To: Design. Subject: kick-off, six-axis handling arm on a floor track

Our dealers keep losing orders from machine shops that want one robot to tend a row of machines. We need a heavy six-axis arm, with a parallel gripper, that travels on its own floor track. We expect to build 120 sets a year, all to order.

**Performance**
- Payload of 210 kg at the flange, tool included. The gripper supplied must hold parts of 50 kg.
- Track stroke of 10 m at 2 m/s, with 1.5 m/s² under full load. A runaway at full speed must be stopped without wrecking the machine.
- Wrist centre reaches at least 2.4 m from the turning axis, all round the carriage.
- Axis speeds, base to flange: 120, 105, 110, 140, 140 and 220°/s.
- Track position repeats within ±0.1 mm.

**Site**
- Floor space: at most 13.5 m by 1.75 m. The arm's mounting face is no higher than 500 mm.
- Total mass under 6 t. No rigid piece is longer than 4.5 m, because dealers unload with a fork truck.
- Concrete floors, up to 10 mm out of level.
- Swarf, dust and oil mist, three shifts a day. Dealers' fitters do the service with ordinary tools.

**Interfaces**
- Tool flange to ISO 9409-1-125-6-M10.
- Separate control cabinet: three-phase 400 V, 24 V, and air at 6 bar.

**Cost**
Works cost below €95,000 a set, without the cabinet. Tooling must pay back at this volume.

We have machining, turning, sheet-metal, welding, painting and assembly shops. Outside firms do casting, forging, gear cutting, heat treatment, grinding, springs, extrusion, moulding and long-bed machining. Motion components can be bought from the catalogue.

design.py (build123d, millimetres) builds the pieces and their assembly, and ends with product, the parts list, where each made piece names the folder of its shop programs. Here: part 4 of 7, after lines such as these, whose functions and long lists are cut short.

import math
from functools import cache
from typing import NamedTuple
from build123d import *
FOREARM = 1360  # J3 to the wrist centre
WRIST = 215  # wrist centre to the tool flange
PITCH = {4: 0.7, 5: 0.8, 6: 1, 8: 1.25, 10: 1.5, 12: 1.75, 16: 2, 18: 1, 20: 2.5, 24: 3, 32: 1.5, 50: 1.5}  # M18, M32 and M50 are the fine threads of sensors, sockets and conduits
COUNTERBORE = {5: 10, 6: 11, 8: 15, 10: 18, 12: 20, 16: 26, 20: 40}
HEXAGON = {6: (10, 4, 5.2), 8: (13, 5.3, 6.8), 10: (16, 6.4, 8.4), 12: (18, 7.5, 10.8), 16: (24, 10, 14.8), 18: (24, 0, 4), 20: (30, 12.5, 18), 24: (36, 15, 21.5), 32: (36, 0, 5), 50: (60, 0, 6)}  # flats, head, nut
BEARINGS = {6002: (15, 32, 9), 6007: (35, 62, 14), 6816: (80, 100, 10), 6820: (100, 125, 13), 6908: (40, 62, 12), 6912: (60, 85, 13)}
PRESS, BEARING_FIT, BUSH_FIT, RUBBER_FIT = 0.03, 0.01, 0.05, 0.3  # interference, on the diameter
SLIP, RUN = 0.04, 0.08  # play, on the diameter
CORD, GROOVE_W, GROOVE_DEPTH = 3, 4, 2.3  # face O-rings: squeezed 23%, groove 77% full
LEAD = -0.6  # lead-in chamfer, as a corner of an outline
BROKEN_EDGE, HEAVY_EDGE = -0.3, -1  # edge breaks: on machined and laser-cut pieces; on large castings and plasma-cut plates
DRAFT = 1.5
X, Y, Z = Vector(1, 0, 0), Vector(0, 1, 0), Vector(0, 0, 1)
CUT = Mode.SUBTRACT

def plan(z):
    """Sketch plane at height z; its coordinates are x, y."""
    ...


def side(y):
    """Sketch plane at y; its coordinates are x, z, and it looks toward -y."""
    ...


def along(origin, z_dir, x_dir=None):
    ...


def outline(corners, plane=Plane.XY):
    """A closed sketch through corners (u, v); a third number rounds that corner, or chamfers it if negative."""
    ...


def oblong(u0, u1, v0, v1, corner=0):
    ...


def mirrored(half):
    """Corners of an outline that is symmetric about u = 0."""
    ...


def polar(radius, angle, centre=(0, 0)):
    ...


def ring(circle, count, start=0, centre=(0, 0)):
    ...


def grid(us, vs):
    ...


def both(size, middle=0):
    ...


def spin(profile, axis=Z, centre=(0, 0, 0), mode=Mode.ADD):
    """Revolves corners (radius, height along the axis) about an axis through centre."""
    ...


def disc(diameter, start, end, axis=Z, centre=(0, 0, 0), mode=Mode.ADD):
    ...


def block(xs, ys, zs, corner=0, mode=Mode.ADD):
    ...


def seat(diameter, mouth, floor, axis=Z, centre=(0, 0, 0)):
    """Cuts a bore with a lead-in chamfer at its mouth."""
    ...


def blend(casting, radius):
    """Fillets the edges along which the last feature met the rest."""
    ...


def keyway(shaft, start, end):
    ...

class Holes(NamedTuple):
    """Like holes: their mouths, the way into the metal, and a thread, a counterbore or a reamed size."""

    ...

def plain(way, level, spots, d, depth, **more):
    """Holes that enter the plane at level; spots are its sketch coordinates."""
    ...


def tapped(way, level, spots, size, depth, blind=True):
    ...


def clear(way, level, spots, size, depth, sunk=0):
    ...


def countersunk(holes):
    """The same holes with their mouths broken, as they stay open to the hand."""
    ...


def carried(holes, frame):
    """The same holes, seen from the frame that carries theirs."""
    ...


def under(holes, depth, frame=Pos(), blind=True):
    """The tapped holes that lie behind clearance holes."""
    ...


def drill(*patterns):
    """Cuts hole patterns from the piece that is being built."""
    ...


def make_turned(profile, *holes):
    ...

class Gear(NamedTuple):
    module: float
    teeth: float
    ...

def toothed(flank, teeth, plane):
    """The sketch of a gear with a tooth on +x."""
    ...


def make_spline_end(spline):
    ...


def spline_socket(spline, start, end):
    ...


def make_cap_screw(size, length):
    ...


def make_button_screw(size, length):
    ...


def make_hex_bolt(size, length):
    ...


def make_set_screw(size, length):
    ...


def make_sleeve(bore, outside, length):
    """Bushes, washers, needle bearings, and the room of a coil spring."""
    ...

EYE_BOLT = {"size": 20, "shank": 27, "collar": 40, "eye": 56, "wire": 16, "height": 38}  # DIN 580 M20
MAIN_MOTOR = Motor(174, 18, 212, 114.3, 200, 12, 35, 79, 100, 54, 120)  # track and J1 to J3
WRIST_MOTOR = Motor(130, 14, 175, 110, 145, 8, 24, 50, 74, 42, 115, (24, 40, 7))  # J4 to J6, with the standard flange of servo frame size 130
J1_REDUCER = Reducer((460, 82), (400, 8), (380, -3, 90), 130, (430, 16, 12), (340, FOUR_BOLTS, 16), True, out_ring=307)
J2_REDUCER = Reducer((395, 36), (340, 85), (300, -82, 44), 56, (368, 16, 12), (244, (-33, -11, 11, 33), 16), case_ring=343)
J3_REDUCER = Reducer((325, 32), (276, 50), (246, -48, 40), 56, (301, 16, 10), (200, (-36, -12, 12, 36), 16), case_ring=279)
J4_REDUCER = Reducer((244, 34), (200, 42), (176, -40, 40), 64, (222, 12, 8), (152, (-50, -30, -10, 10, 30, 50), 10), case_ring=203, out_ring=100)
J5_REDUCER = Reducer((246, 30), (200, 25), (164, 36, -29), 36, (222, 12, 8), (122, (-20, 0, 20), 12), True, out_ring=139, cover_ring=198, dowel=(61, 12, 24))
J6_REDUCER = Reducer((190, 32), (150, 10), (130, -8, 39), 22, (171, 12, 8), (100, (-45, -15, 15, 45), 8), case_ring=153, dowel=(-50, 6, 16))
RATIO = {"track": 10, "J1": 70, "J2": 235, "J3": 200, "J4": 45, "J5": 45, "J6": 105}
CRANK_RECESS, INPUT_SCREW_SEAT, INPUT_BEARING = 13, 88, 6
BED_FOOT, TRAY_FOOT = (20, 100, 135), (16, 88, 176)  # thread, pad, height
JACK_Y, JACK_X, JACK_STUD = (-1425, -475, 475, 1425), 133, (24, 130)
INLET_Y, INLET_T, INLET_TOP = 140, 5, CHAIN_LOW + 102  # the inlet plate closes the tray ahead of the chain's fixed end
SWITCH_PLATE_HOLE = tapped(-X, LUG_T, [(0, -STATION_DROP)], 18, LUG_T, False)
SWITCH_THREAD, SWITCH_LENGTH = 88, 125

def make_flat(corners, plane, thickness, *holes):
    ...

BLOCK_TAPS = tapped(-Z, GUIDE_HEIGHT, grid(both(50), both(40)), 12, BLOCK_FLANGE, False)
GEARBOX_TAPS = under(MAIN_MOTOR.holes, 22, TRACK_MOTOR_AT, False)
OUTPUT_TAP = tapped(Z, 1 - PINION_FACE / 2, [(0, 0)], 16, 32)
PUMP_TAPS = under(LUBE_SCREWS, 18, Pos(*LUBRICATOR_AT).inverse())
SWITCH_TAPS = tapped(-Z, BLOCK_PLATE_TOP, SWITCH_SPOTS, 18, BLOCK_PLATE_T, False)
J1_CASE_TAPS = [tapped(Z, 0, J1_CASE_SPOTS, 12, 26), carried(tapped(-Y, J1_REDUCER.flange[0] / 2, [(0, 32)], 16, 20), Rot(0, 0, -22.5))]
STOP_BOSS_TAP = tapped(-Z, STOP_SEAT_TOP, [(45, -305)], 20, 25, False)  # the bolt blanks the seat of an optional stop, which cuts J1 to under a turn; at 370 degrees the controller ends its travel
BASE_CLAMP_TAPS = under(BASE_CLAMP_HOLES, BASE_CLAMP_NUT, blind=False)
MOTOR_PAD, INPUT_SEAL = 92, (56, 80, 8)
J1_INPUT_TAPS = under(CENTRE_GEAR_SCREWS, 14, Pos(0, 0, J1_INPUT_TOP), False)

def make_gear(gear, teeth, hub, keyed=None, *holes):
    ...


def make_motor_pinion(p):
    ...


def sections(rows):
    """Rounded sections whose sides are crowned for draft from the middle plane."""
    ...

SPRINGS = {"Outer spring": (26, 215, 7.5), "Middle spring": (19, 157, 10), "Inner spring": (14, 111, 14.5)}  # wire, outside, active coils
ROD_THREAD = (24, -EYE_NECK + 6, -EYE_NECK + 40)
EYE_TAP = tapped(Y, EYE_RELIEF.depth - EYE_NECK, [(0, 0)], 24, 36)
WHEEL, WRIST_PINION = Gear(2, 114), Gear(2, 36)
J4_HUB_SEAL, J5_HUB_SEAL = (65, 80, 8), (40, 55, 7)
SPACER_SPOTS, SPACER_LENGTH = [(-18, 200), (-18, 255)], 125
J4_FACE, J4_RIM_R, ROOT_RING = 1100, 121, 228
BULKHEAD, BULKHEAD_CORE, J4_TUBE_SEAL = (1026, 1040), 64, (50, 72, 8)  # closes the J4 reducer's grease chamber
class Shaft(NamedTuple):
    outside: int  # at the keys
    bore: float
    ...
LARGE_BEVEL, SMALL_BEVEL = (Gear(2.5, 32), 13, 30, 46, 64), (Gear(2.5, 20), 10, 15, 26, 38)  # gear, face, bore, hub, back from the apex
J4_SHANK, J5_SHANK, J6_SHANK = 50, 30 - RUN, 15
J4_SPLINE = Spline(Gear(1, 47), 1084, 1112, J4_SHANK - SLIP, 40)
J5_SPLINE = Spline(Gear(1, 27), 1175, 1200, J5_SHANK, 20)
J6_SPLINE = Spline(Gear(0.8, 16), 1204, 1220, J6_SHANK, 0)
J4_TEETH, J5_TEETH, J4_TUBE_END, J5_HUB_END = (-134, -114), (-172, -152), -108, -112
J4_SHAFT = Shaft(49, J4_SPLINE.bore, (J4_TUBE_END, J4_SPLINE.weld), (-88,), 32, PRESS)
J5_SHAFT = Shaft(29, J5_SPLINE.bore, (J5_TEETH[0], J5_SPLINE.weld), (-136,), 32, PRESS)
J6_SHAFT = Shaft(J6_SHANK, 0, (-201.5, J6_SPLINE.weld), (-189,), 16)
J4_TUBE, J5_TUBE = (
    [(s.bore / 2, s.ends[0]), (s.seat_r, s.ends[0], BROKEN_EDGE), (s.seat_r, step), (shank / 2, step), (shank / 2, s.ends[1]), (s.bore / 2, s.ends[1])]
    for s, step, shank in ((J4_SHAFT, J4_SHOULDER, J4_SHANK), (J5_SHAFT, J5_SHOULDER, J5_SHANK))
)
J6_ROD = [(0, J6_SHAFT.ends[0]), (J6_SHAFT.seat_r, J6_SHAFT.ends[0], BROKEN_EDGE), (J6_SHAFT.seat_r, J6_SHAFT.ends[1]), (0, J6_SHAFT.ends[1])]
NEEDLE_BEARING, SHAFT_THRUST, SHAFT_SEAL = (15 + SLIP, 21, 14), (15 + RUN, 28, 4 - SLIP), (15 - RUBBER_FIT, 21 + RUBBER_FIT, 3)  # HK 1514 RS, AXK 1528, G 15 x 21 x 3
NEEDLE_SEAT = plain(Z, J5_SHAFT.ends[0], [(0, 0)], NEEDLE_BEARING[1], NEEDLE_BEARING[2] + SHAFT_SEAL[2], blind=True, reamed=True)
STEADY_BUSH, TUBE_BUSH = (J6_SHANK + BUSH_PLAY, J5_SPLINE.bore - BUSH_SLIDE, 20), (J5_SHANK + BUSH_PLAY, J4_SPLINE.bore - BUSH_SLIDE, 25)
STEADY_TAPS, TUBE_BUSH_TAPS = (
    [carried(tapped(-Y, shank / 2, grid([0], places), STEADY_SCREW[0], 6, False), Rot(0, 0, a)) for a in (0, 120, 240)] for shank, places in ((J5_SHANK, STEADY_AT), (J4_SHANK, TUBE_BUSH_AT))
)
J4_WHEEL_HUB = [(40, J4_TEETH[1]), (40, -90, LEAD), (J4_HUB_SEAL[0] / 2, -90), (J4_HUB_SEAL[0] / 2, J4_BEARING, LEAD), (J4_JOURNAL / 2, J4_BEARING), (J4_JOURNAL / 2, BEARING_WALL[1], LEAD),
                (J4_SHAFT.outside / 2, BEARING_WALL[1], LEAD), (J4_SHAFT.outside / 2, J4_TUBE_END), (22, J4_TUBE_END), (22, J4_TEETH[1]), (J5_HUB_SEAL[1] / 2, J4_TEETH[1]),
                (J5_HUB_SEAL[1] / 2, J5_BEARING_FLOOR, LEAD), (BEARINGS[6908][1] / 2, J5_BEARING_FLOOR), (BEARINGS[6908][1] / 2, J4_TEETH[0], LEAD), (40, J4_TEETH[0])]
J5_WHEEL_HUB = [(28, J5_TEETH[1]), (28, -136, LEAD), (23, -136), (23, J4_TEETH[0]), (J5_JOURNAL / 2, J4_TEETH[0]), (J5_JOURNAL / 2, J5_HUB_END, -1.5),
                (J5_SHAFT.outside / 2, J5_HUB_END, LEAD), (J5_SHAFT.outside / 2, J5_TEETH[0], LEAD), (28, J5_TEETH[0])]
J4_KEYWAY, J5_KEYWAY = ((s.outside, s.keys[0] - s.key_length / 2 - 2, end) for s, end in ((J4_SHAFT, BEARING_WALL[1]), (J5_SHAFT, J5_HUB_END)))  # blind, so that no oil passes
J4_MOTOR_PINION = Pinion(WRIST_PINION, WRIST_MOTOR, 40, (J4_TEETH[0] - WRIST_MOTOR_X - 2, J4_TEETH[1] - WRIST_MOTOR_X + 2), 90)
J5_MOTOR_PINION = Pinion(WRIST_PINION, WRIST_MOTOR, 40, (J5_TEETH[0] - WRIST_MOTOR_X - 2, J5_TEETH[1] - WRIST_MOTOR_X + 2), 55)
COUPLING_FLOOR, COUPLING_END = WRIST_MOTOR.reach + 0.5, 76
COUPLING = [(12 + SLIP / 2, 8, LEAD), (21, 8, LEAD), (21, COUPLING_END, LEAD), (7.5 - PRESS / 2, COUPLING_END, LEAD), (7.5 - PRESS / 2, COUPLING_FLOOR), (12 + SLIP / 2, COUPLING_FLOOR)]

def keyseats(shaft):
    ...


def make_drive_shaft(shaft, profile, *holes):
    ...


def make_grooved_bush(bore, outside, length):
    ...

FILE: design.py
def make_tube_bush():
    return make_grooved_bush(*TUBE_BUSH)


J4_INPUT = (36, -44, 36)  # bore; ends, from the reducer's mounting face


def make_j4_input():
    """The J4 reducer's hollow input gear: a pilot for the tube's shank, and a spline."""
    bore, mouth, end = J4_INPUT
    with BuildPart() as gear:
        spin(oblong(bore / 2, J4_REDUCER.input_d / 2, mouth, end))
        spin(oblong(bore / 2, (J4_REDUCER.input_d + INPUT_BEARING) / 2, end - INPUT_BEARING, end))
        seat(J4_SHANK, mouth, J4_SPLINE.start - J4_FACE)
        spline_socket(J4_SPLINE, J4_SPLINE.start - J4_FACE, J4_SPLINE.end - J4_FACE + 3)
    return gear.part


def make_j6_coupling():
    with BuildPart() as coupling:
        spin(COUPLING)
        keyway(WRIST_MOTOR.shaft, 8, WRIST_MOTOR.key_end + 2)
        keyway(J6_SHAFT.outside, WRIST_MOTOR.reach, COUPLING_END)
    return coupling.part


def make_bevel_gear(gear, face, bore, hub, back, press=PRESS):
    """A mitre gear with its apex at the origin and its hub toward +z."""
    lean, r = math.sqrt(0.5), gear.pitch_r
    back_cone = Gear(gear.module, gear.teeth / lean)
    rays = [(rho * lean / (2 * r - rho * lean), angle / lean) for rho, angle in back_cone.flank()]
    toe = 2 * r - face / lean
    web = toe / (1 + rays[0][0]) + 0.5
    heel = r + 1.25 * gear.module + 2
    with BuildPart() as bevel:
        loft([toothed([(slope * z, a) for slope, a in rays], gear.teeth, plan(z)) for z in (toe / 2 - 4, heel + 1)], ruled=True)
        spin([(0, web), (toe - web, web), (toe / 2 + 3, toe / 2 - 3), (r + 4, r - 4), (2 * r - heel, heel), (0, heel)], mode=Mode.INTERSECT)
        disc(hub, heel - 1, back)
        seat(bore - press, back, 0)
        keyway(bore, 0, back)
    return bevel.part


def make_j4_pinion():
    return make_motor_pinion(J4_MOTOR_PINION)


def make_j5_pinion():
    return make_motor_pinion(J5_MOTOR_PINION)


def make_j4_wheel():
    return make_gear(WHEEL, J4_TEETH, J4_WHEEL_HUB, J4_KEYWAY)


def make_j5_wheel():
    return make_gear(WHEEL, J5_TEETH, J5_WHEEL_HUB, J5_KEYWAY)


def make_j4_drive_tube():
    return make_drive_shaft(J4_SHAFT, J4_TUBE, *TUBE_BUSH_TAPS)


def make_j5_drive_tube():
    return make_drive_shaft(J5_SHAFT, J5_TUBE, NEEDLE_SEAT, *STEADY_TAPS)


def make_j6_drive_shaft():
    return make_drive_shaft(J6_SHAFT, J6_ROD)


def make_j4_spline_end():
    return make_spline_end(J4_SPLINE)


def make_j5_spline_end():
    return make_spline_end(J5_SPLINE)


def make_j6_spline_end():
    return make_spline_end(J6_SPLINE)


# ---------------------------------------------------------------- wrist body: origin at the wrist centre, x along J4, y along J5
J4_SEAT = J4_FACE + J4_REDUCER.carrier[2] - FOREARM
WRIST_FLANGE = -188
WRIST_NECK = [(0, J4_SEAT - 3), (100, J4_SEAT - 3), (100, WRIST_FLANGE, 8), (62, WRIST_FLANGE, 5), (47, -152, 40), (47, -20), (0, -20)]
NECK_CORES = (57, 50)
NECK_ROOM = [(0, J4_SEAT - 12), (37, J4_SEAT - 12), (34, -168), (NECK_CORES[0] / 2, -162), (NECK_CORES[0] / 2, -108), (NECK_CORES[1] / 2, -102), (NECK_CORES[1] / 2, -78), (28, -72), (28, -20), (0, -20)]
NECK_BEARING, STUB_BEARING, NECK_SEAL, NECK_SEAL_SEAT = -99, -159, (40, 55, 7), 8
NECK_SHOULDER, STUB_COLLAR = NECK_BEARING + BEARINGS[6908][2], STUB_BEARING + BEARINGS[6007][2]
SLEEVE_LENGTH = STUB_BEARING - J4_SEAT - 0.2  # passes the mitre gears' thrust from the stub's rear bearing to the J4 carrier
NECK_SLEEVE = [(28, 0), (35, 0, LEAD), (35, 5), (30.8, 5), (30.8, SLEEVE_LENGTH, LEAD), (28, SLEEVE_LENGTH)]
SLEEVE_WAYS = plain(-X, 31, [(0, 16)], 8, 62)
NECK_PORT = carried(tapped(-Y, 100, [(J4_SEAT + 16, 0)], 8, 10), Rot(40, 0, 0))  # greases the splines and the J4 reducer's output side
NECK_WAY = Holes(NECK_PORT.mouths, NECK_PORT.way, 6, 66)
LARGE_SPACER = (31, 38, 3)  # ground to set the mesh
NECK_JOURNAL, SEAL_LAND, LAND_END = BEARINGS[6908][0] + BEARING_FIT, NECK_SEAL[0] - 0.1, -LARGE_BEVEL[4] - LARGE_SPACER[2]  # the neck's seal runs on the stub itself, hardened and ground
# The wrist's own two input shafts, z along J4. An M12 bolt through the hollow one draws its mitre gear on before the solid one goes in
# The solid one's gear slides up to a shoulder, which leaves the thrust bearings their float, and a clip keeps it there
STUB_BEVEL, STUB_CLIP, STUB_FLOAT = (*SMALL_BEVEL[:2], 12, *SMALL_BEVEL[3:]), (9, 18.5, 1.1), 0.15  # DIN 6799: groove, outside, thickness
CLIP_GROOVE = (STUB_CLIP[0], -20, -20 + STUB_CLIP[2] + 0.05)  # diameter, from, to
J5_STUB, J6_STUB = Shaft(30, 20, (J5_SPLINE.start - FOREARM, -42), (-53,), 20, BEARING_FIT), Shaft(STUB_BEVEL[2], 0, (J6_SPLINE.start - FOREARM, -17), (-29,), 16, -0.02)
J6_JOURNAL = J6_SHANK - BEARING_FIT
STUB_JOURNAL, STUB_BORE, STUB_FLOOR, STUB_WASHER = BEARINGS[6007][0] + BEARING_FIT, 24.5, -128, (15 + RUN, 24, 1.5)
J5_SOCKET_RELIEF, J6_SOCKET_RELIEF = ((d, spline.end - FOREARM, spline.end - FOREARM + 3) for d, spline in ((30, J5_SPLINE), (15, J6_SPLINE)))  # diameter, from, to
STUB_NEEDLES = (STUB_FLOOR, J5_STUB.ends[1] - NEEDLE_BEARING[2])
STUB_SEAL = STUB_NEEDLES[1] - SHAFT_SEAL[2]
J5_STUB_PROFILE = [(STUB_BORE / 2, J5_STUB.ends[0], -1), (STUB_JOURNAL / 2, J5_STUB.ends[0], LEAD), (STUB_JOURNAL / 2, STUB_COLLAR), (19, STUB_COLLAR), (19, NECK_BEARING - 5), (22, NECK_BEARING - 5), (22, NECK_BEARING),
                   (NECK_JOURNAL / 2, NECK_BEARING), (NECK_JOURNAL / 2, NECK_SHOULDER), (SEAL_LAND / 2, NECK_SHOULDER), (SEAL_LAND / 2, LAND_END, -1), (J5_STUB.seat_r, LAND_END),
                   (J5_STUB.seat_r, J5_STUB.ends[1], LEAD), (NEEDLE_BEARING[1] / 2, J5_STUB.ends[1], LEAD), (NEEDLE_BEARING[1] / 2, STUB_SEAL), (J5_STUB.bore / 2, STUB_SEAL),
                   (J5_STUB.bore / 2, STUB_FLOOR + NEEDLE_BEARING[2]), (NEEDLE_BEARING[1] / 2, STUB_FLOOR + NEEDLE_BEARING[2]), (NEEDLE_BEARING[1] / 2, STUB_FLOOR), (STUB_BORE / 2, STUB_FLOOR)]
J6_SOCKET_BORE, J6_SOCKET_FLOOR, J6_STUB_HEAD = 11.5, J6_SOCKET_RELIEF[2] + 1, STUB_FLOOR - STUB_WASHER[2] - STUB_FLOAT
J6_STUB_PROFILE = [(0, J6_SOCKET_FLOOR), (J6_SOCKET_BORE / 2, J6_SOCKET_FLOOR), (J6_SOCKET_BORE / 2, J6_STUB.ends[0], LEAD), (11, J6_STUB.ends[0], LEAD), (11, J6_STUB_HEAD),
                   (J6_JOURNAL / 2, J6_STUB_HEAD), (J6_JOURNAL / 2, -STUB_BEVEL[4], BROKEN_EDGE), (J6_STUB.seat_r, -STUB_BEVEL[4]), (J6_STUB.seat_r, J6_STUB.ends[1], BROKEN_EDGE), (0, J6_STUB.ends[1])]
J5_FACE, BARREL_END, BARREL_BORE = -95, 90, 92
BARREL_SEAL = (85, 105, 8)  # outside the fork's bearing, it closes the barrel's oil room at the turning joint
FORK_BEARING = BARREL_END - BARREL_SEAL[2] - 2 - BEARINGS[6816][2]
J5_SEAT = J5_FACE - J5_REDUCER.carrier[2]
WRIST_BARREL = [(0, J5_SEAT), (75, J5_SEAT), (75, -36, 3), (61, -34, 4), (61, BARREL_END), (0, BARREL_END)]
BARREL_ROOM = [(0, J5_SEAT - 10), (43, J5_SEAT - 10), (43, -60), (49, -54), (49, 56), (43, 62), (43, BARREL_END + 10), (0, BARREL_END + 10)]
BEVEL_ROOM = [(0, -48), (38, -48), (44, -41), (44, 0), (0, 0)]
J4_OUT_AT = along((J4_FACE - FOREARM, 0, 0), X, Y)
J4_OUT_SCREWS = carried(clear(-Z, WRIST_FLANGE + FOREARM - J4_FACE, J4_REDUCER.out_spots, 10, WRIST_FLANGE - J4_SEAT), J4_OUT_AT)
J5_AT = along((0, J5_FACE, 0), -Y, X)
BARREL_TAPS = [carried(tapped(-X, 61, [(22, 0)], 4, 6), Rot(0, a, 0)) for a in range(-105, 106, 30)]  # for an optional hose guard
WRIST_HOLES = [under(J5_REDUCER.out_holes, 21, J5_AT), carried(J5_REDUCER.dowel_hole, J5_AT)._replace(way=Y), *BARREL_TAPS]
# The wrist has three oil rooms, each with a filler and a drain: the barrel with the J5 reducer, the gear case, and the fork with the J6 reducer.
BARREL_PORTS = [tapped(-Z * hand, 61 * hand, [(0, 30)], 8, 13, False) for hand in (1, -1)]


@cache
def wrist_body_skin():
    with BuildPart() as body:
        spin(WRIST_NECK, X)
        spin([(0, -70), (46, -70), (51, -52, 20), (51, -20), (0, -20)], X)  # swell round the bevel pinion
        spin(WRIST_BARREL, Y)
    return body.part


@cache
def wrist_body_room():
    with BuildPart() as room:
        spin(NECK_ROOM, X)
        spin(BARREL_ROOM, Y)
        spin(BEVEL_ROOM, X)
    return room.part


def make_wrist_body():
    with BuildPart() as body:
        add(wrist_body_skin())
        add(wrist_body_room(), mode=CUT)
        seat(J4_REDUCER.carrier[0], J4_SEAT - 3, J4_SEAT, X)
        disc(BEARINGS[6908][1], STUB_BEARING - 10, NECK_SHOULDER, X, mode=CUT)
        disc(NECK_SEAL[1], NECK_SHOULDER, NECK_SHOULDER + NECK_SEAL_SEAT, X, mode=CUT)
        seat(BARREL_BORE, J5_SEAT, BARREL_END, Y)
        seat(BARREL_SEAL[1], BARREL_END, BARREL_END - BARREL_SEAL[2], Y)
        seat(BEARINGS[6816][1], BARREL_END - BARREL_SEAL[2], FORK_BEARING, Y)
        drill(J4_OUT_SCREWS, *WRIST_HOLES, *BARREL_PORTS, NECK_WAY, NECK_PORT)
    return body.part


def make_neck_sleeve():
    return make_turned(NECK_SLEEVE, SLEEVE_WAYS)


def make_stub(shaft, profile, spline, relief, *grooves):
    with BuildPart() as stub:
        spin(profile)
        disc(*relief, mode=CUT)
        spline_socket(spline, shaft.ends[0], relief[1])
        keyseats(shaft)
        for d, start, end in grooves:
            spin(oblong(d / 2, shaft.outside, start, end), mode=CUT)
    return stub.part


def make_j5_stub():
    return make_stub(J5_STUB, J5_STUB_PROFILE, J5_SPLINE, J5_SOCKET_RELIEF)


def make_j6_stub():
    return make_stub(J6_STUB, J6_STUB_PROFILE, J6_SPLINE, J6_SOCKET_RELIEF, CLIP_GROOVE)


def make_large_bevel_spacer():
    return make_sleeve(*LARGE_SPACER)


# ---------------------------------------------------------------- wrist fork: origin at the wrist centre, x along J6, y along J5
J6_FACE, CASE_FACE = 160, 92
TRANSFER_GEAR = Gear(2, 55)
LAY_X = 2 * TRANSFER_GEAR.pitch_r
LAY_AXIS = (LAY_X, 0, 0)
FORK_RING_R = 124
FORK_RING = [(0, J5_FACE), (FORK_RING_R, J5_FACE), (FORK_RING_R, -55, 6), (0, -52)]
FORK_ROWS = [(74, -84, 80, 12, 8), (108, -92, 86, 58, 30), (140, -90, 88, 86, 74)]  # x, y from, to, half height, corner
FORK_FLANGE = [(0, 132), (84, 132), (95, 140, 4), (95, J6_FACE, HEAVY_EDGE), (0, J6_FACE)]
FORK_CLEARANCE = [(0, J5_FACE - 10), (96, J5_FACE - 10), (96, -68), (84, -68), (84, -62), (78, -56), (78, -22), (64, -20), (64, CASE_FACE + 10), (0, CASE_FACE + 10)]
LAY_PILOT, J5_INPUT_END, J6_INPUT_END = 62, 115, 80
J6_AT = along((J6_FACE, 0, 0), X, Y)
CASE_FLOOR, CASE_TOP, CASE_R, CASE_POCKET_R, NOSE_END = 106, 128, 70, 59, 48
CASE_SCREW_CIRCLE = 78
CASE_SCREWS = clear(-Y, CASE_FLOOR, ring(CASE_SCREW_CIRCLE, 4, 45, (LAY_X, 0)), 8, CASE_FLOOR - CASE_FACE, 8.5)
FORK_PORTS = [carried(tapped(-Y, 95, [(148, 0)], 8, 27), Rot(a, 0, 0)) for a in (150, 270)]
FORK_TAPS = [under(J5_REDUCER.case_holes, 17, J5_AT), under(J6_REDUCER.case_holes, 14, J6_AT), under(CASE_SCREWS, 17), *FORK_PORTS]
RING_HOLES = Holes(FORK_TAPS[0].mouths, Y, FORK_TAPS[0].drilled()[0], 42)  # the tap drill runs out through the ring
RING_EXITS = plain(-Y, -54.5, [(p.X, p.Z) for p in RING_HOLES.mouths if p.X < FORK_ROWS[0][0]], RING_HOLES.d, 1, edge=-LEAD)  # countersunk where they stay open
CASE_COVER_T, CASE_COVER_TOP, CASE_DOME_R = 11, 176, 74.5
CASE_COVER_SCREWS = clear(-Y, CASE_TOP + CASE_COVER_T, [*grid([LAY_X / 2 + 8], both(58)), *(polar(64.5, a, (LAY_X, 0)) for a in (-50, 50))], 5, CASE_COVER_T)
CASE_COVER_LONG_SCREWS = countersunk(clear(-Y, CASE_COVER_TOP, [polar(64.5, a) for a in (130, 230)], 5, CASE_COVER_TOP - CASE_TOP, CASE_COVER_TOP - CASE_TOP - CASE_COVER_T))
# Both joints of the gear case are too narrow for an O-ring and take flange sealant
CASE_DOWEL_SPOTS = grid([LAY_X], both(64.5))  # line up the bearings of case and cover
CASE_DOWELS = plain(-Y, CASE_TOP, CASE_DOWEL_SPOTS, 5, 10, blind=True, reamed=True)
CASE_COVER_DOWELS = plain(Y, CASE_TOP, CASE_DOWEL_SPOTS, 5, 6.5, blind=True, reamed=True)
CASE_TAPS = [under(CASE_COVER_SCREWS, 11), under(CASE_COVER_LONG_SCREWS, 11), CASE_DOWELS]
SMALL_SPACER, GEAR_THRUST = (16, 20, NOSE_END - SMALL_BEVEL[4]), (20 + RUN, 35, 3 - SLIP)  # behind each mitre gear; AXK 2035 under each transfer gear
TRANSFER_TEETH = (109, 123)
# The gears are pressed on at the bench; the case's screws, and a puller, reach through their holes
TRANSFER_HOLES = plain(-Z, TRANSFER_TEETH[1], ring(CASE_SCREW_CIRCLE, 4, 40), COUNTERBORE[8], TRANSFER_TEETH[1] - TRANSFER_TEETH[0])
TRANSFER_HUB = [(14, TRANSFER_TEETH[1]), (10, CASE_TOP + 1), (7.5, CASE_TOP + 1, LEAD), (7.5, TRANSFER_TEETH[0], LEAD), (14, TRANSFER_TEETH[0])]
OUTER_BEARING = CASE_TOP + 1
CROSS_SHAFT = Shaft(15, 0, (19, OUTER_BEARING + 8), (30, 119), 16, BEARING_FIT)
JOURNAL_R = CROSS_SHAFT.seat_r
CROSS_SHAFT_PROFILE = [(0, 19), (JOURNAL_R, 19, LEAD), (JOURNAL_R, NOSE_END + 9), (10, NOSE_END + 9), (10, TRANSFER_TEETH[0]), (JOURNAL_R, TRANSFER_TEETH[0]), (JOURNAL_R, CROSS_SHAFT.ends[1], LEAD), (0, CROSS_SHAFT.ends[1])]
J5_COVER = [(0, 67), (88, 67, 12), (122, 42, 5), (122, 30, BROKEN_EDGE), (98, 30), (98, 42), (78, 60), (0, 60)]
J5_COVER_SCREWS = clear(-Z, 56, ring(J5_REDUCER.case_bolts[0], 4, 30), 6, 26, 12)
J5_COVER_PLUG = tapped(-Z, 67, [(0, 0)], 6, 7, False)
J5_COVER_TAPS = tapped(-Z, 53, [polar(J5_REDUCER.case_bolts[0] / 2, a) for a in (90, 150)], 5, 23, False)  # for jacking screws


@cache
def fork_skin():
    with BuildPart() as fork:
        loft(sections(FORK_ROWS))
        spin(FORK_RING, Y)
        blend(fork, 3)
        spin(FORK_FLANGE, X)
        spin([(0, 56), (48, 56), (56, 66, 8), (56, CASE_FACE), (0, CASE_FACE)], Y, LAY_AXIS)
        block((J6_FACE, 200), both(100), both(100), mode=CUT)
        block((100, 200), (CASE_FACE, 100), both(100), mode=CUT)
    return fork.part


@cache
def fork_room():
    with BuildPart() as room:
        spin(FORK_CLEARANCE, Y)
        spin([(0, -6), (31, -6, 10), (31, 52), (28, 56), (28, CASE_FACE + 10), (0, CASE_FACE + 10)], Y, LAY_AXIS)
        spin([(0, 112), (34, 112, 8), (50, 146), (71, 146), (71, J6_FACE + 10), (0, J6_FACE + 10)], X)
    return room.part


def make_wrist_fork():
    with BuildPart() as fork:
        add(fork_skin())
        chamfer(fork.edges().group_by(Axis.Y)[0], -LEAD)
        add(fork_room(), mode=CUT)
        seat(J5_REDUCER.body[0], J5_FACE, -68, Y)
        seat(J6_REDUCER.body[0], J6_FACE, J6_FACE - 12, X)
        seat(LAY_PILOT, CASE_FACE, CASE_FACE - 14, Y, LAY_AXIS)
        drill(*FORK_TAPS, RING_HOLES)
        drill(RING_EXITS)
    return fork.part


FORK_JOURNAL, SLEEVE_START = BEARINGS[6816][0] + 2 * BEARING_FIT, FORK_BEARING + BEARINGS[6816][2]
CROSS_NOSE = [(0, NOSE_END), (23, NOSE_END), (23, FORK_BEARING), (FORK_JOURNAL / 2, FORK_BEARING, LEAD), (FORK_JOURNAL / 2, CASE_FACE), (0, CASE_FACE)]
SLEEVE_BORE = FORK_JOURNAL - 2 * PRESS  # the seal's hardened track, pressed on with sealant
SEAL_SLEEVE = [(SLEEVE_BORE / 2, SLEEVE_START), (BARREL_SEAL[0] / 2, SLEEVE_START, -1), (BARREL_SEAL[0] / 2, CASE_FACE), (SLEEVE_BORE / 2, CASE_FACE, LEAD)]
LAY_NOSE = [(0, NOSE_END), (23, NOSE_END), (23, 80), ((LAY_PILOT - SLIP) / 2, 80, LEAD), ((LAY_PILOT - SLIP) / 2, CASE_FACE), (0, CASE_FACE)]
CASE_OUTLINE = oblong(-CASE_R, LAY_X + CASE_R, *both(CASE_R), CASE_R)
CASE_PORT = carried(tapped(-X, CASE_R, [(113, 0)], 8, 12, False), Rot(0, 150, 0))
CASE_DRAIN = tapped(-X, LAY_X + CASE_R, [(117, 0)], 8, 12, False)
CASE_COVER_ROOM = [(22, CASE_TOP - 1.5), (56, CASE_TOP - 1.5), (54, CASE_COVER_TOP - 10, 6), (24, CASE_COVER_TOP - 10, 6)]
CASE_RELIEF = 4  # clears the J6 reducer


def gear_case_skin(face=CASE_FACE):
    with BuildPart(mode=Mode.PRIVATE) as case:
        extrude(outline(CASE_OUTLINE, side(CASE_TOP)), CASE_TOP - face, taper=DRAFT)
        extrude(outline([(J6_FACE - 1, CASE_FACE + CASE_RELIEF), (200, CASE_FACE + CASE_RELIEF), (200, 86), (J6_FACE - 2, 86)]), CASE_R, both=True, mode=CUT)
    return case.part


def make_wrist_gear_case():
    with BuildPart() as case:
        add(gear_case_skin())
        fork_side, *_, cover_side = case.edges().group_by(Axis.Y)
        chamfer([*fork_side.filter_by(Axis.Z, reverse=True), *cover_side], -BROKEN_EDGE)
        spin(CROSS_NOSE, Y)
        spin(LAY_NOSE, Y, LAY_AXIS)
        for centre in ((0, 0, 0), LAY_AXIS):
            disc(2 * CASE_POCKET_R, CASE_FLOOR, CASE_TOP, Y, centre, CUT)
            disc(25, NOSE_END, CASE_FLOOR, Y, centre, CUT)
            seat(BEARINGS[6002][1], NOSE_END, NOSE_END + BEARINGS[6002][2], Y, centre)
        drill(CASE_SCREWS, CASE_PORT, CASE_DRAIN, *CASE_TAPS)
    return case.part


@cache
def case_cover_skin():
    with BuildPart() as cover:
        extrude(outline(CASE_OUTLINE, side(CASE_TOP)), -CASE_COVER_T, taper=DRAFT)
        chamfer(cover.edges().group_by(Axis.Y)[-1], -LEAD)
        spin([(0, CASE_TOP), (CASE_DOME_R, CASE_TOP), (73, CASE_COVER_TOP, 4), (0, CASE_COVER_TOP)], Y)
        fillet(cover.edges(Select.NEW).group_by(Axis.Y)[-1], 4)
        loft([outline(oblong(0, x, *both(half), corner), side(y)) for y, x, half, corner in ((CASE_TOP + 8, 150, 44, 40), (CASE_COVER_TOP - 6, 76, 30, 16))])
        blend(cover, 2)
    return cover.part


def make_gear_case_cover():
    with BuildPart() as cover:
        add(case_cover_skin())
        chamfer(cover.edges().group_by(Axis.Y)[0], -BROKEN_EDGE)
        spin(CASE_COVER_ROOM, Y, mode=CUT)
        for centre in ((0, 0, 0), LAY_AXIS):
            seat(BEARINGS[6002][1], CASE_TOP, OUTER_BEARING + BEARINGS[6002][2], Y, centre)
            disc(26, CASE_TOP, OUTER_BEARING + 11, Y, centre, CUT)
        drill(CASE_COVER_SCREWS, CASE_COVER_LONG_SCREWS, CASE_COVER_DOWELS)
    return cover.part

def make_j5_cover():
    return make_turned(J5_COVER, J5_COVER_SCREWS, J5_COVER_PLUG, J5_COVER_TAPS)


def make_transfer_gear():
    return make_gear(TRANSFER_GEAR, TRANSFER_TEETH, TRANSFER_HUB, (CROSS_SHAFT.outside, TRANSFER_TEETH[0], OUTER_BEARING), TRANSFER_HOLES)


def make_seal_sleeve():
    return make_turned(SEAL_SLEEVE)


def make_small_bevel_spacer():
    return make_sleeve(*SMALL_SPACER)


def make_cross_shaft():
    with BuildPart() as shaft:
        spin(CROSS_SHAFT_PROFILE)
        keyseats(CROSS_SHAFT)
    return shaft.part


# ---------------------------------------------------------------- tool flange and gripper: origin on the flange's face, z outward
FLANGE_BACK = J6_FACE + J6_REDUCER.carrier[2] - WRIST
TOOL_FLANGE = [(0, FLANGE_BACK), (65, FLANGE_BACK), (65, FLANGE_BACK - 4, LEAD), (80, FLANGE_BACK - 4, LEAD), (80, 0, -1), (40, 0, LEAD), (40, -8), (0, -8)]  # ISO 9409-1-125-6-M10; the recess in its back centres on the carrier
FLANGE_SPOTS, FLANGE_PIN = ring(125, 6, 30), [(62.5, 0)]
FLANGE_SCREWS = clear(-Z, 0, J6_REDUCER.out_spots, 8, -FLANGE_BACK, 9)
FLANGE_HOLES = [FLANGE_SCREWS, tapped(-Z, 0, FLANGE_SPOTS, 10, 4 - FLANGE_BACK, False), plain(-Z, 0, FLANGE_PIN, 10, 4 - FLANGE_BACK, reamed=True),
                plain(-Z, 0, [(J6_REDUCER.dowel[0], 0)], J6_REDUCER.dowel[1], -FLANGE_BACK, reamed=True)]
ADAPTER_T, ADAPTER_R = 22, 110  # its rim clears the J4 reducer by 5 at the ends of J5's range
ADAPTER = [(0, -6), (40 - SLIP / 2, -6, LEAD), (40 - SLIP / 2, 0), (ADAPTER_R, 0, -3), (ADAPTER_R, ADAPTER_T, -2), (0, ADAPTER_T)]
ADAPTER_SCREWS = clear(-Z, ADAPTER_T, FLANGE_SPOTS, 10, ADAPTER_T, 11)
GRIPPER_SCREWS = clear(-Z, ADAPTER_T + 14, grid(both(30), both(72)), 10, 14)
GRIPPER_PIN, GRIPPER_PIN_SPOTS = (8, 20), [(44, 52), (-44, -52)]  # a dowel and a diamond pin place the gripper
GRIPPER_DOWELS = plain(Z, ADAPTER_T, GRIPPER_PIN_SPOTS, GRIPPER_PIN[0], GRIPPER_PIN[1] / 2 + 0.5, blind=True, reamed=True)
ADAPTER_HOLES = [ADAPTER_SCREWS, under(GRIPPER_SCREWS, ADAPTER_T, blind=False), plain(-Z, ADAPTER_T, FLANGE_PIN, 10, ADAPTER_T, reamed=True), GRIPPER_DOWELS._replace(way=-Z),
                 tapped(-Z, ADAPTER_T, [(-90, 36), (90, -36)], 8, ADAPTER_T, False)]
GUIDE_Z, GUIDE_HALF, JAW_STROKE, JAW_FLOOR = (70, 110), 112, 30, 84
CYLINDER = [(0, ADAPTER_T), (62, ADAPTER_T), (62, 46), (60, 47), (60, 49), (62, 50), (62, 78, 3), (0, 78)]  # holds the 110 piston: 5700 N at 6 bar, 80% of it at the jaws
JAW_RACK = (12, 8, -10)  # width, height and inner end of the rack under each jaw; piston, pinions and teeth are left out
FINGER_X, FINGER_Z, FINGER_W, PAD_T = (44, 80), (122, 280), 64, 8
JAW_SCREWS = clear(-X, FINGER_X[1] + 20, grid([0], (138, 164)), 12, 20)
FINGER_OUTLINE = [(FINGER_X[0], FINGER_Z[0]), (FINGER_X[1], FINGER_Z[0]), (FINGER_X[1], FINGER_Z[1], -16), (FINGER_X[0], FINGER_Z[1])]
PAD_OUTLINE = oblong(*both(FINGER_W / 2 - 2), 188, FINGER_Z[1] - 2, 4)
PAD_SCREWS = clear(X, FINGER_X[0] - PAD_T, grid([0], (205, 258)), 5, PAD_T, 5.5)
FINGER_TAPS = [under(JAW_SCREWS, 24), under(PAD_SCREWS, 12)]
VALVE_BLOCK, GRIPPER_PORT = ((-104, -50), (-20, 40), (ADAPTER_T + 2, 48)), (-90, 56, 36)  # the check valves


def jaw_guide(gap):
    return outline(mirrored([(28 + gap, JAW_FLOOR - gap), (28 + gap, JAW_FLOOR + 16 + gap), (18 + gap, JAW_FLOOR + 16 + gap), (18 + gap, GUIDE_Z[1] + 1)]), Plane.YZ)


def make_gripper_body():
    with BuildPart() as body:
        block(both(55), both(86), (ADAPTER_T, ADAPTER_T + 14), 14)
        spin(CYLINDER)
        block(both(GUIDE_HALF), both(50), GUIDE_Z, 20)
        block(*VALVE_BLOCK, 6)
        disc(20, -20, 0, Y, GRIPPER_PORT)
        extrude(jaw_guide(0.05), FINGER_X[1] + 20, both=True, mode=CUT)
        block(both(FINGER_X[0] - JAW_STROKE), both(30), (JAW_FLOOR - 5, GUIDE_Z[1]))  # the jaws' inner stop
        block(both(FINGER_X[1] + 20), both(JAW_RACK[0] + 1), (JAW_FLOOR - JAW_RACK[1] - 0.5, JAW_FLOOR), mode=CUT)
        drill(GRIPPER_SCREWS, GRIPPER_DOWELS)
    return body.part


def make_gripper_jaw():
    with BuildPart() as jaw:
        extrude(Pos(FINGER_X[0], 0, 0) * jaw_guide(0), FINGER_X[1] + 20 - FINGER_X[0])
        width, height, tip = JAW_RACK
        extrude(outline([(tip, JAW_FLOOR - height), (FINGER_X[1], JAW_FLOOR - height), (FINGER_X[1], JAW_FLOOR), (FINGER_X[0], JAW_FLOOR), (FINGER_X[0], JAW_FLOOR - 0.5), (tip, JAW_FLOOR - 0.5)], side(0.5)), -width)
        extrude(outline([(FINGER_X[0], GUIDE_Z[1] + 1), (FINGER_X[1] + 20, GUIDE_Z[1] + 1), (FINGER_X[1] + 20, 180, -6), (FINGER_X[1], 180), (FINGER_X[1], FINGER_Z[0]), (FINGER_X[0], FINGER_Z[0])], side(0)), FINGER_W / 2, both=True)
        drill(JAW_SCREWS)
    return jaw.part


def make_tool_flange():
    return make_turned(TOOL_FLANGE, *FLANGE_HOLES)


def make_tool_adapter():
    return make_turned(ADAPTER, *ADAPTER_HOLES)


def make_finger():
    return make_flat(FINGER_OUTLINE, side(FINGER_W / 2), FINGER_W, *FINGER_TAPS)


# ---------------------------------------------------------------- list of pieces
YELLOW, BLACK, GREY = "#f7c600 paint", "#1b1b1d paint", "#555b63 paint"
ZINC, BLACKENED = "zinc steel", "blackened steel"
S235, S355, DC01, C45 = "mild steel S235", "structural steel S355", "steel DC01", "steel C45"
ALLOY, GEAR_STEEL = "alloy steel 42CrMo4", "case-hardening steel 16MnCr5"
GREY_IRON, DUCTILE, A356, AL6061 = "cast iron", "ductile iron", "aluminium A356", "aluminium 6061-T6"
BRONZE, FOAM = "sintered bronze", "foam"

MADE = {
    (S235, YELLOW): ["Seat plate", "Front seat pad", "Rear seat pad", "Beam tube", "Sole plate", "Splice plate", "Cross member", "Cover strip", "Floor sheet", "Tray gusset", "Jack lug", "Buffer lug", "Connector plate", "Harness bracket"],
    (S235, BLACK): ["Rail cover", "End plate", "End guard", "Stop block", "Chain tray", "Tray lug", "Tray stay", "Switch conduit", "Conduit post", "Switch plate", "Trip cam", "Oiler arm",
                    "Lubricator bracket", "Chain bracket", "Floor plate", "Inlet plate", "Conduit hoop", "Inlet box", "Gland plate", "Inlet lid", "Tray edge"],
    (S235, ZINC): ["Chain washer"],
    (S235, GREY): ["Connector panel"],
    (S355, BLACK): ["Fork pocket"],
    (S355, "steel"): ["Large bevel spacer", "Small bevel spacer"],
    (S355, GREY): ["Carriage plate", "Block plate", "Spacer bar", "Striker bar", "Drive plate"],
    (S355, YELLOW): ["Balancer can", "Balancer front cap", "Balancer rear cap", "Trunnion boss", "Junction box"],
    (DC01, YELLOW): ["Motor cover", "Motor cover end", "Motor cover top", "Junction lid", "Box hatch"],
    (C45, BLACKENED): ["Pinion washer", "Balancer piston", "Rod eye", "J6 coupling", "Cable tube", "Tool flange"],
    (C45, "steel"): ["Cross shaft"],
    (C45, ZINC): ["Oiler axle"],
    (ALLOY, "steel"): ["Balancer rod", "Crank pin", "Trunnion pin", "J4 drive tube", "J5 drive tube", "J6 drive shaft", "J4 spline end", "J5 spline end", "J6 spline end", "J5 stub", "Seal sleeve"],
    (GEAR_STEEL, "steel"): ["Drive pinion", "J1 centre gear", "J1 pinion", "J4 wheel", "J5 wheel", "J4 pinion", "J5 pinion", "Transfer gear", "J6 stub"],
    ("spring steel", BLACKENED): list(SPRINGS),
    (GREY_IRON, GREY): ["Arm base"],
    (DUCTILE, YELLOW): ["Turret", "Upper arm", "Wrist body", "Wrist fork"],
    (A356, YELLOW): ["Elbow housing", "Forearm", "Wrist gear case", "Gear case cover"],
    (AL6061, YELLOW): ["Motor plate", "J5 cover"],
    (AL6061, "aluminium"): ["Tool adapter", "Finger", "Neck sleeve"],
    (BRONZE, "bronze"): ["Steady bush", "Tube bush"],
    (FOAM, "black rubber"): ["Inlet gasket"],
}


def male(size, start, end):
    return [{"male": True, "d": size, "pitch": PITCH[size], "from": [0, 0, start], "to": [0, 0, end]}]


def female(*patterns):
    return [thread for holes in patterns if holes.thread for thread in holes.threads()]


def unit(name, grams, finish="steel", material="steel", threads=()):
    return {"bought": name, "grams": grams, "finish": finish, "material": material, **({"threads": threads} if threads else {})}


def motor_pieces(kind, name, m, grams):
    return {
        f"{kind} stator": unit(name, round(0.6 * grams), "black paint"),
        f"{kind} rotor": unit(name, round(0.29 * grams), threads=female(m.shaft_hole)),
        f"{kind} ball set": unit(name, round(0.005 * grams)),
        f"{kind} brake": unit(name, round(0.075 * grams)),
        f"{kind} encoder": unit(name, round(0.03 * grams), "#e0202c plastic", "PBT-GF30"),
        **({f"{kind} seal": unit(name, 10, "black rubber", "rubber FKM")} if m.seal else {}),
    }


def reducer_pieces(axis, rated, r, kilos, case_taps=(), input_taps=()):
    name = f"two-stage cycloidal reducer {rated} N m, {RATIO[axis]}:1, with angular-contact main bearings and lip seal"
    return {
        f"{axis} reducer case": unit(name, 1000 * kilos[0], "black paint", threads=female(*case_taps)),
        f"{axis} reducer carrier": unit(name, 1000 * kilos[1], threads=female(r.out_holes)),
        f"{axis} reducer input": unit(name, 1000 * kilos[2], threads=female(*input_taps)),
    }


def bearing_pieces(name, number, grams, seals="-2RS"):
    return {f"{name} {ring} ring": unit(f"deep-groove ball bearing {number}{seals}, {' x '.join(map(str, BEARINGS[number]))}", grams / 2) for ring in ("inner", "outer")}


# Cap screws are of class 12.9; every screw and set screw goes in with thread lock, every plug with thread sealant.
SCREW_MAKERS = {"ISO4762": make_cap_screw, "ISO7380": make_button_screw, "ISO4017": make_hex_bolt, "ISO4026": make_set_screw}
SCREWS = {
    "Rail screw": ("ISO4762", 12, 50), "Rack screw": ("ISO4762", 12, 65), "Stop screw": ("ISO4762", 12, 130), "Splice bolt": ("ISO4017", 12, 55),
    "Floor screw": ("ISO7380", 6, 12), "Cover screw": ("ISO7380", 8, 12), "Post screw": ("ISO7380", 8, 16), "Cover top screw": ("ISO7380", 6, 12),
    "End screw": ("ISO7380", 10, 25), "End bolt": ("ISO4017", 10, 25), "Stay bolt": ("ISO4017", 8, 20), "Chain screw": ("ISO4762", 8, 25),
    "Cam screw": ("ISO7380", 6, 16), "Block screw": ("ISO4762", 12, 50), "Carriage screw": ("ISO4762", 16, 90), "Drive plate screw": ("ISO4762", 12, 40),
    "Gearbox screw": ("ISO4762", 12, 35), "Pinion screw": ("ISO4017", 16, 35), "Bracket screw": ("ISO4762", 8, 20), "Oiler screw": ("ISO7380", 6, 12), "Brush screw": ("ISO7380", 6, 16),
    "Base bolt": ("ISO4017", 20, 65), "J1 stop bolt": ("ISO4017", 20, 45), "Panel screw": ("ISO4762", 6, 16), "Socket screw": ("ISO4762", 4, 10),
    "Main motor screw": ("ISO4762", 12, 35), "Wrist motor screw": ("ISO4762", 8, 25), "Short shaft screw": ("ISO4762", 8, 55), "Long shaft screw": ("ISO4762", 8, 90),
    "J1 case screw": ("ISO4762", 12, 50), "J1 output screw": ("ISO4762", 16, 100), "Centre gear screw": ("ISO4762", 8, 25), "Pocket screw": ("ISO4762", 12, 25),
    "J2 case screw": ("ISO4762", 12, 40), "J2 output screw": ("ISO4762", 16, 55), "J3 case screw": ("ISO4762", 10, 40), "J3 output screw": ("ISO4762", 16, 55),
    "Crank screw": ("ISO4762", 12, 110), "Can screw": ("ISO4762", 10, 25), "Clamp screw": ("ISO4762", 6, 16), "Motor plate screw": ("ISO4762", 10, 40),
    "Forearm screw": ("ISO4762", 16, 55), "Box screw": ("ISO7380", 6, 12), "J4 case screw": ("ISO4762", 8, 40), "J4 output screw": ("ISO4762", 10, 45),
    "J5 case screw": ("ISO4762", 8, 35), "J5 output screw": ("ISO4762", 12, 70), "J5 cover screw": ("ISO4762", 6, 25), "Gear case screw": ("ISO4762", 8, 20),
    "Case cover screw": ("ISO4762", 5, 20), "J6 case screw": ("ISO4762", 8, 35), "Flange screw": ("ISO4762", 8, 20), "Adapter screw": ("ISO4762", 10, 25),
    "Gripper screw": ("ISO4762", 10, 30), "Finger screw": ("ISO4762", 12, 40), "Pad screw": ("ISO4762", 5, 12), "Input gear screw": ("ISO4762", 8, 25),
    "Trunnion screw": ("ISO4762", 6, 16), "Retainer screw": ("ISO7380", 6, 12), "Earth screw": ("ISO7380", 6, 12), "Manifold screw": ("ISO4762", 4, 10),
    "Connector screw": ("ISO4762", 6, 10), "Striker screw": ("ISO4762", 16, 55), "Sheet screw": ("ISO7380", 6, 16), "Blanking screw": ("ISO7380", 4, 6), "Corner screw": ("ISO4762", 10, 12),
    "Gland frame screw": ("ISO4762", 4, 20), "Inlet lid screw": ("ISO7380", 4, 8), "Tray edge screw": ("ISO7380", 4, 6), "Base clamp screw": ("ISO4762", 6, 120), "Cone screw": ("ISO4762", 6, 8),
    "Port plug": ("ISO4026", 8, 8), "Wall plug": ("ISO4026", 10, 10), "Jack plug": ("ISO4026", 20, 16),
}
NUTS = {"Splice nut": 12, "Bed foot nut": 20, "Tray foot nut": 16, "Chain nut": 8, "Oiler nut": 12, "Sheet nut": 6, "J1 stop nut": 20, "Jack nut": JACK_STUD[0]}
O_RINGS = {
    "Main motor O-ring": MAIN_MOTOR.o_ring, "Wrist motor O-ring": WRIST_MOTOR.o_ring, "Forearm O-ring": ROOT_RING, "J1 output O-ring": J1_REDUCER.out_ring,
    "J2 case O-ring": J2_REDUCER.case_ring, "J3 case O-ring": J3_REDUCER.case_ring, "J4 case O-ring": J4_REDUCER.case_ring, "J4 output O-ring": J4_REDUCER.out_ring,
    "J5 output O-ring": J5_REDUCER.out_ring, "J5 cover O-ring": J5_REDUCER.cover_ring, "J6 case O-ring": J6_REDUCER.case_ring,
}
J5_CASE_TAPS = under(J5_COVER_SCREWS, 14)
GEARBOX = "right-angle planetary gearbox 10:1, 600 N m, 3 arcmin"
GRIPPER = "parallel gripper with a double-acting 110 mm pneumatic cylinder that drives both jaws by rack and pinion, 30 mm and 2250 N a jaw at 6 bar, with check valves that hold the grip"
CONNECTOR = "rectangular connector size 10 B, keyed, 42 poles, 250 V 10 A: panel socket, and plug with hood and latch"
MODULES = "heavy-duty modular connector size 48 B, keyed, 690 V 70 A for the main motors and 40 A for the wrist's, with brake contacts and leading earth"
LUBRICATOR = "electric lubricator 24 V 20 W, 1 litre, with timer, filter, gauge and pressure switch"

PIECES = {
    **{name: {"folder": name.lower().replace(" ", "_"), "material": material, "finish": finish} for (material, finish), names in MADE.items() for name in names},
    **{name: {"bought": f"{standard} M{size}x{length}", "finish": ZINC if standard == "ISO4017" or name in ("Cover screw", "Tray edge screw") else BLACKENED} for name, (standard, size, length) in SCREWS.items()},
    **{name: {"bought": f"ISO4032 M{size}"} for name, size in NUTS.items()},
    **{name: {"bought": f"ORING {bore}x{CORD}", "finish": "black rubber", "material": "rubber NBR"} for name, bore in O_RINGS.items()},
    **motor_pieces("Main motor", "AC servo motor 400 V 5.5 kW, 30 N m at stall, up to 4200 rpm, with 24 V holding brake 48 N m, absolute encoder and thermal protector", MAIN_MOTOR, 29000),
    **motor_pieces("Wrist motor", "AC servo motor 400 V 2.5 kW, 12 N m at stall, up to 4000 rpm, with 24 V holding brake 15 N m, absolute encoder, thermal protector and FKM oil seal", WRIST_MOTOR, 12000),
    **reducer_pieces("J1", 4900, J1_REDUCER, (32, 58, 6), J1_CASE_TAPS, [J1_INPUT_TAPS]),
    **reducer_pieces("J2", 7000, J2_REDUCER, (27, 60, 1.2)),
    **reducer_pieces("J3", 4900, J3_REDUCER, (14, 29, 4)),
    **reducer_pieces("J4", 1600, J4_REDUCER, (8, 11, 1.2)),
    **reducer_pieces("J5", 1600, J5_REDUCER, (7.5, 9, 0.6), [J5_CASE_TAPS]),
    **reducer_pieces("J6", 800, J6_REDUCER, (3.6, 4.2, 0.2)),
    **bearing_pieces("Centre bearing", 6820, 310), **bearing_pieces("J4 tube bearing", 6912, 190), **bearing_pieces("J5 tube bearing", 6908, 110),
    **bearing_pieces("Stub bearing", 6007, 155), **bearing_pieces("Neck bearing", 6908, 110), **bearing_pieces("Fork bearing", 6816, 150, ""), **bearing_pieces("Cross bearing", 6002, 30),
    "Guide rail": unit("profile rail size 45, 3800 long", 39500),
    "End rail": unit("profile rail size 45, 1900 long", 19750),
    "Rack": unit("helical rack, module 5, 950 long, hardened and ground to quality 6", 14300),
    "End rack": unit("helical rack, module 5, 450 long, hardened and ground to quality 6", 6750),
    "Rack dowel": {"bought": "ISO2338 12x80"},
    "Splice dowel": {"bought": "ISO2338 16x32"},
    "Splice diamond pin": unit("diamond locating pin 16 x 32, head 15.92", 42),
    "Jack stud": {"bought": "ROD M24x130", "finish": ZINC},
    "Guide block": unit("profile rail block size 45, flanged, preloaded, with end seals and top oil inlet", 2800, threads=female(BLOCK_TAPS)),
    "Bed foot": unit("levelling foot M20, pad 100", 850, ZINC, threads=male(BED_FOOT[0], 28, BED_FOOT[2])),
    "Tray foot": unit("levelling foot M16, pad 88 with an anchor hole", 700, ZINC, threads=male(TRAY_FOOT[0], 28, TRAY_FOOT[2])),
    "Buffer": unit("hydraulic buffer, 64 across, 5.6 kJ, 150 mm stroke", 5100, threads=male(20, -30, 0)),
    "Cable chain": unit("gliding cable chain 50 x 154 inside, pitch 91, 12.9 m, with pivoting end brackets and eight reverse-bend links at the moving end", 40600, "#232326 plastic", "PA6-GF30"),
    "Chain sleeve": unit("compression limiter 8.4 x 12 x 6", 3, ZINC),
    "Gland frame": unit("split cable entry frame 120 x 58, IP65, with gasket and six strain-relieving inserts", 110, "black plastic", "PA6"),
    "Supply connector": unit(f"{MODULES}, and shielded signal modules: panel socket with latch", 1100, "black paint", "aluminium"),
    "Air coupling": unit("bulkhead push-in union M16 for 10 mm hose", 40, "black plastic", "brass", male(16, -INLET_T, 0)),
    "Limit switch": unit("inductive proximity switch M18, 24 V, 8 mm range, normally closed", 130, "black plastic", "brass", male(18, 0, SWITCH_THREAD)),
    "Switch nut": unit("thin nut M18 x 1", 8, threads=female(tapped(Z, 0, [(0, 0)], 18, HEXAGON[18][2]))),
    "Gearbox case": unit(GEARBOX, 24000, "black paint", threads=female(GEARBOX_TAPS)),
    "Gearbox output": unit(GEARBOX, 9000, threads=female(OUTPUT_TAP)),
    "Gearbox input": unit(GEARBOX, 2000),
    "Oiling pinion": unit("felt lubrication pinion, module 5, 16 teeth, helical", 80, "#e9dccb plastic", "felt"),
    "Oiler washer": unit("washer ISO 7093 M6", 3, ZINC),
    "Rack brush": unit("technical brush, PA6 body with screwed foot, nylon bristles 42 long", 50, "black plastic", "PA6"),
    "Lubricator pump": unit(LUBRICATOR, 1900, "aluminium", "aluminium", female(PUMP_TAPS)),
    "Lubricator reservoir": unit(LUBRICATOR, 1000, "#d8d8da plastic", "PC"),
    "Lubricator lid": unit(LUBRICATOR, 120, "#9aa6b4 plastic", "PC"),
    "Eye bolt": unit("lifting eye bolt DIN 580 M20", 440, ZINC, threads=male(EYE_BOLT["size"], -EYE_BOLT["shank"], 0)),
    "Base dowel": {"bought": "ISO2338 16x40"},
    "Base diamond pin": unit("diamond locating pin 16 x 40, head 15.92", 52),
    "Plate dowel": {"bought": "ISO2338 8x30"},
    "Plate diamond pin": unit("diamond locating pin 8 x 30, head 7.96", 10),
    "Case dowel": {"bought": "ISO2338 5x16"},
    "Case diamond pin": unit("diamond locating pin 5 x 16, head 4.96", 2),
    "Tool dowel": {"bought": "ISO2338 10x32"},
    "J5 diamond pin": unit("diamond locating pin 12 x 24, head 11.96", 18),
    "Flange diamond pin": unit("diamond locating pin 6 x 16, head 5.96", 3),
    "Gripper dowel": {"bought": "ISO2338 8x20"},
    "Gripper diamond pin": unit("diamond locating pin 8 x 20, head 7.96", 7),
    "Forearm washer": {"bought": "ISO7089 M16", "finish": BLACKENED},
    "Panel socket": unit(CONNECTOR, 260, "#8a8d90 paint", "aluminium"),
    "Panel plug": unit(CONNECTOR, 380, "#8a8d90 paint", "aluminium"),
    **{name: unit(f"{MODULES}: panel socket, and plug with hood and latch", grams, "#8a8d90 paint", "aluminium") for name, grams in (("Power socket", 950), ("Power plug", 1100))},
    "Battery box": unit("encoder backup battery box, four alkaline D cells", 720, "black plastic", "ABS"),
    "Drain pipe": unit("grease outlet pipe M16 with cap", 200, BLACKENED, threads=male(16, -14, 0)),
    "Grease nipple": unit("grease nipple M8", 10, BLACKENED, threads=male(8, -8, 0)),
    "Vent plug": {"bought": "ISO7380 M6x6", "finish": BLACKENED},
    **{name: unit("rotary shaft seal {} x {} x {}, FKM".format(*sizes), grams, "black rubber", "rubber FKM") for name, sizes, grams in (
        ("Input seal", INPUT_SEAL, 35), ("J4 hub seal", J4_HUB_SEAL, 25), ("J5 hub seal", J5_HUB_SEAL, 14), ("J4 tube seal", J4_TUBE_SEAL, 30), ("Neck seal", NECK_SEAL, 14), ("Barrel seal", BARREL_SEAL, 45))},
    "Shaft seal": unit("sealing ring G 15 x 21 x 3, FKM", 1, "black rubber", "rubber FKM"),
    "Stop pad": unit("polyurethane buffer 50 x 20 with M8 stud", 70, "black rubber", "TPU", male(8, -12, 0)),
    "J3 stop pad": unit("polyurethane buffer 40 x 15 with M8 stud", 40, "black rubber", "TPU", male(8, -12, 0)),
    "Harness clamp": unit("conduit clamp 42 mm", 45, "#f7c600 plastic", "PA6"),
    "Base clamp": unit("pipe clamp DIN 3015-1 group 7 for 76 mm, with tapped plate", 420, "black plastic", "PA6", female(BASE_CLAMP_TAPS)),
    "Harness tie": unit("cable tie 5 x 160", 1, "#d8d8da plastic", "PA6"),
    "Hose clip": unit("hose clamp 12 mm", 4, "black plastic", "PA6"),
    "Trunnion bush": unit("self-lubricating bronze bush 40 x 48 x 20", 95, "bronze", "bronze"),
    "Rod bush": unit("self-lubricating bronze bush 36 x 44 x 30", 130, "bronze", "bronze"),
    "Eye bush": unit("self-lubricating bronze bush 45 x 53 x 36", 195, "bronze", "bronze"),
    "Eye pin": {"bought": "ISO2338 6x36"},
    "Needle bearing": unit("drawn-cup needle bearing HK 1514 RS, 15 x 21 x 14", 11),
    "Tube key": unit("parallel key DIN 6885 low form 8 x 5 x 32", 10),
    "Stub key": unit("parallel key DIN 6885 low form 8 x 5 x 20", 6),
    "Shaft key": unit("parallel key DIN 6885 A 5 x 5 x 16", 3),
    "Mitre key": unit("parallel key DIN 6885 A 4 x 4 x 16", 2),
    "Stub clip": {"bought": "DIN6799 9"},
    "Drain plug": {"bought": "ISO4026 M6x10"},
    "Large bevel gear": unit("hardened mitre gear, module 2.5, 32 teeth, bore 30", 470),
    "Small bevel gear": unit("hardened mitre gear, module 2.5, 20 teeth, bore 15", 140),
    "Stub bevel gear": unit("hardened mitre gear, module 2.5, 20 teeth, bore 12", 150),
    "Box spacer": unit("hexagon spacer M6 x 125, male and female", 80, ZINC, threads=male(6, -14, 0) + female(tapped(-Z, SPACER_LENGTH, [(0, 0)], 6, 14))),
    "Round socket": unit("round user socket with cap", 160, "aluminium", "aluminium", male(32, -10, 0)),
    "Harness elbow": unit("angled conduit fitting M50 for 42 mm conduit", 260, "black paint", "aluminium", male(50, -10, 0)),
    "Harness nut": unit("lock nut M50 x 1.5", 55, "brass", "brass", female(tapped(Z, 0, [(0, 0)], 50, HEXAGON[50][2]))),
    "Harness band": unit("band clip 48 mm", 12, material="stainless steel 304"),
    "Sight plug": unit("blanking grommet 10 mm", 1, "black rubber", "rubber EPDM"),
    "Spare cap": unit("blanking grommet 32 mm", 9, "#8a8d90 plastic", "rubber EPDM"),
    "Blanking plug": unit("blanking grommet 36 mm", 20, "black rubber", "rubber EPDM"),
    "Panel grommet": unit("cable grommet for an 18 mm hole", 1, "black rubber", "rubber EPDM"),
    "Box grommet": unit("slit two-cable grommet for a 50 mm hole", 18, "black rubber", "rubber EPDM"),
    "Conduit cap": unit("end cap with cable entry for 32 x 2 tube", 9, "black plastic", "LDPE"),
    "Cover grommet": unit("slit cable grommet for a 60 mm hole", 5, "black rubber", "rubber EPDM"),
    "Cable gland": unit("slit multi-hole cable gland insert 76 mm", 160, "black rubber", "rubber NBR"),
    "Cable tie": unit("cable tie 8 x 300", 4, "black plastic", "PA6"),
    "Earth lug": unit("ring terminal M6, 10 mm2, with captive toothed washer", 7, "steel", "copper"),
    "Socket nut": unit("lock nut M32 x 1.5", 14, "brass", "brass", female(tapped(Z, 0, [(0, 0)], 32, HEXAGON[32][2]))),
    "Sensor box": unit("M12 distribution box 24 V, four ports and trunk socket", 150, "black plastic", "PBT-GF30"),
    "Gripper valve": unit("5/2 solenoid valve 24 V, bistable, 700 l/min, with silencers and push-in fittings", 320, "aluminium", "aluminium"),
    "Metering block": unit("oil metering block, seven outlets of 0.1 cm3, with push-in fittings", 260, "aluminium", "aluminium"),
    "Oil fitting": unit("swivel push-in elbow M6 for 4 mm hose", 9, "brass", "brass", male(6, -6, 0)),
    "Oil plug": unit("screw plug M12 with captive seal", 22, ZINC, threads=male(12, -12, 0)),
    "Filler plug": unit("screw plug M8 with captive seal and pressure relief", 9, BLACKENED, threads=male(8, -8, 0)),
    "Plate O-ring": unit("O-ring 325 x 3, NBR", 9, "black rubber", "rubber NBR"),
    "Large sealing cap": unit("sealing cap 56 x 7, NBR", 18, "black rubber", "rubber NBR"),
    "Small sealing cap": unit("sealing cap 22 x 7, NBR", 4, "black rubber", "rubber NBR"),
    "Retainer washer": unit("washer ISO 7093 M6", 3, ZINC),
    "Stub washer": unit("bronze thrust washer 15 x 24 x 1.5", 4, "bronze", "bronze"),
    "Steady screw": {"bought": "ISO4026 M4x5"},
    "Shaft thrust bearing": unit("axial needle bearing AXK 1528 with two washers, 15 x 28 x 4", 10),
    "Gear thrust bearing": unit("axial needle bearing AXK 2035 with one washer, 20 x 35 x 3", 10),
    "Gripper body": unit(GRIPPER, 8500, "black paint", "aluminium"),
    "Gripper jaw": unit(GRIPPER, 1600, BLACKENED),
    "Finger pad": unit("serrated gripping pad 60 x 90 x 8", 320, ZINC),
}
for made, planned in {
    "Balancer rod": male(*ROD_THREAD),
    "Rod eye": female(EYE_TAP),
    "Switch plate": female(SWITCH_PLATE_HOLE),
    "Block plate": female(SWITCH_TAPS),
    "Arm base": female(STOP_BOSS_TAP),
}.items():
    PIECES[made]["threads"] = planned


def make_box_spacer():
    with BuildPart() as spacer:
        with BuildSketch():
            RegularPolygon(5, 6, major_radius=False)
        extrude(amount=SPACER_LENGTH)
        disc(6, -14, 0)
        disc(6, SPACER_LENGTH - 14, SPACER_LENGTH, mode=CUT)
    return spacer.part
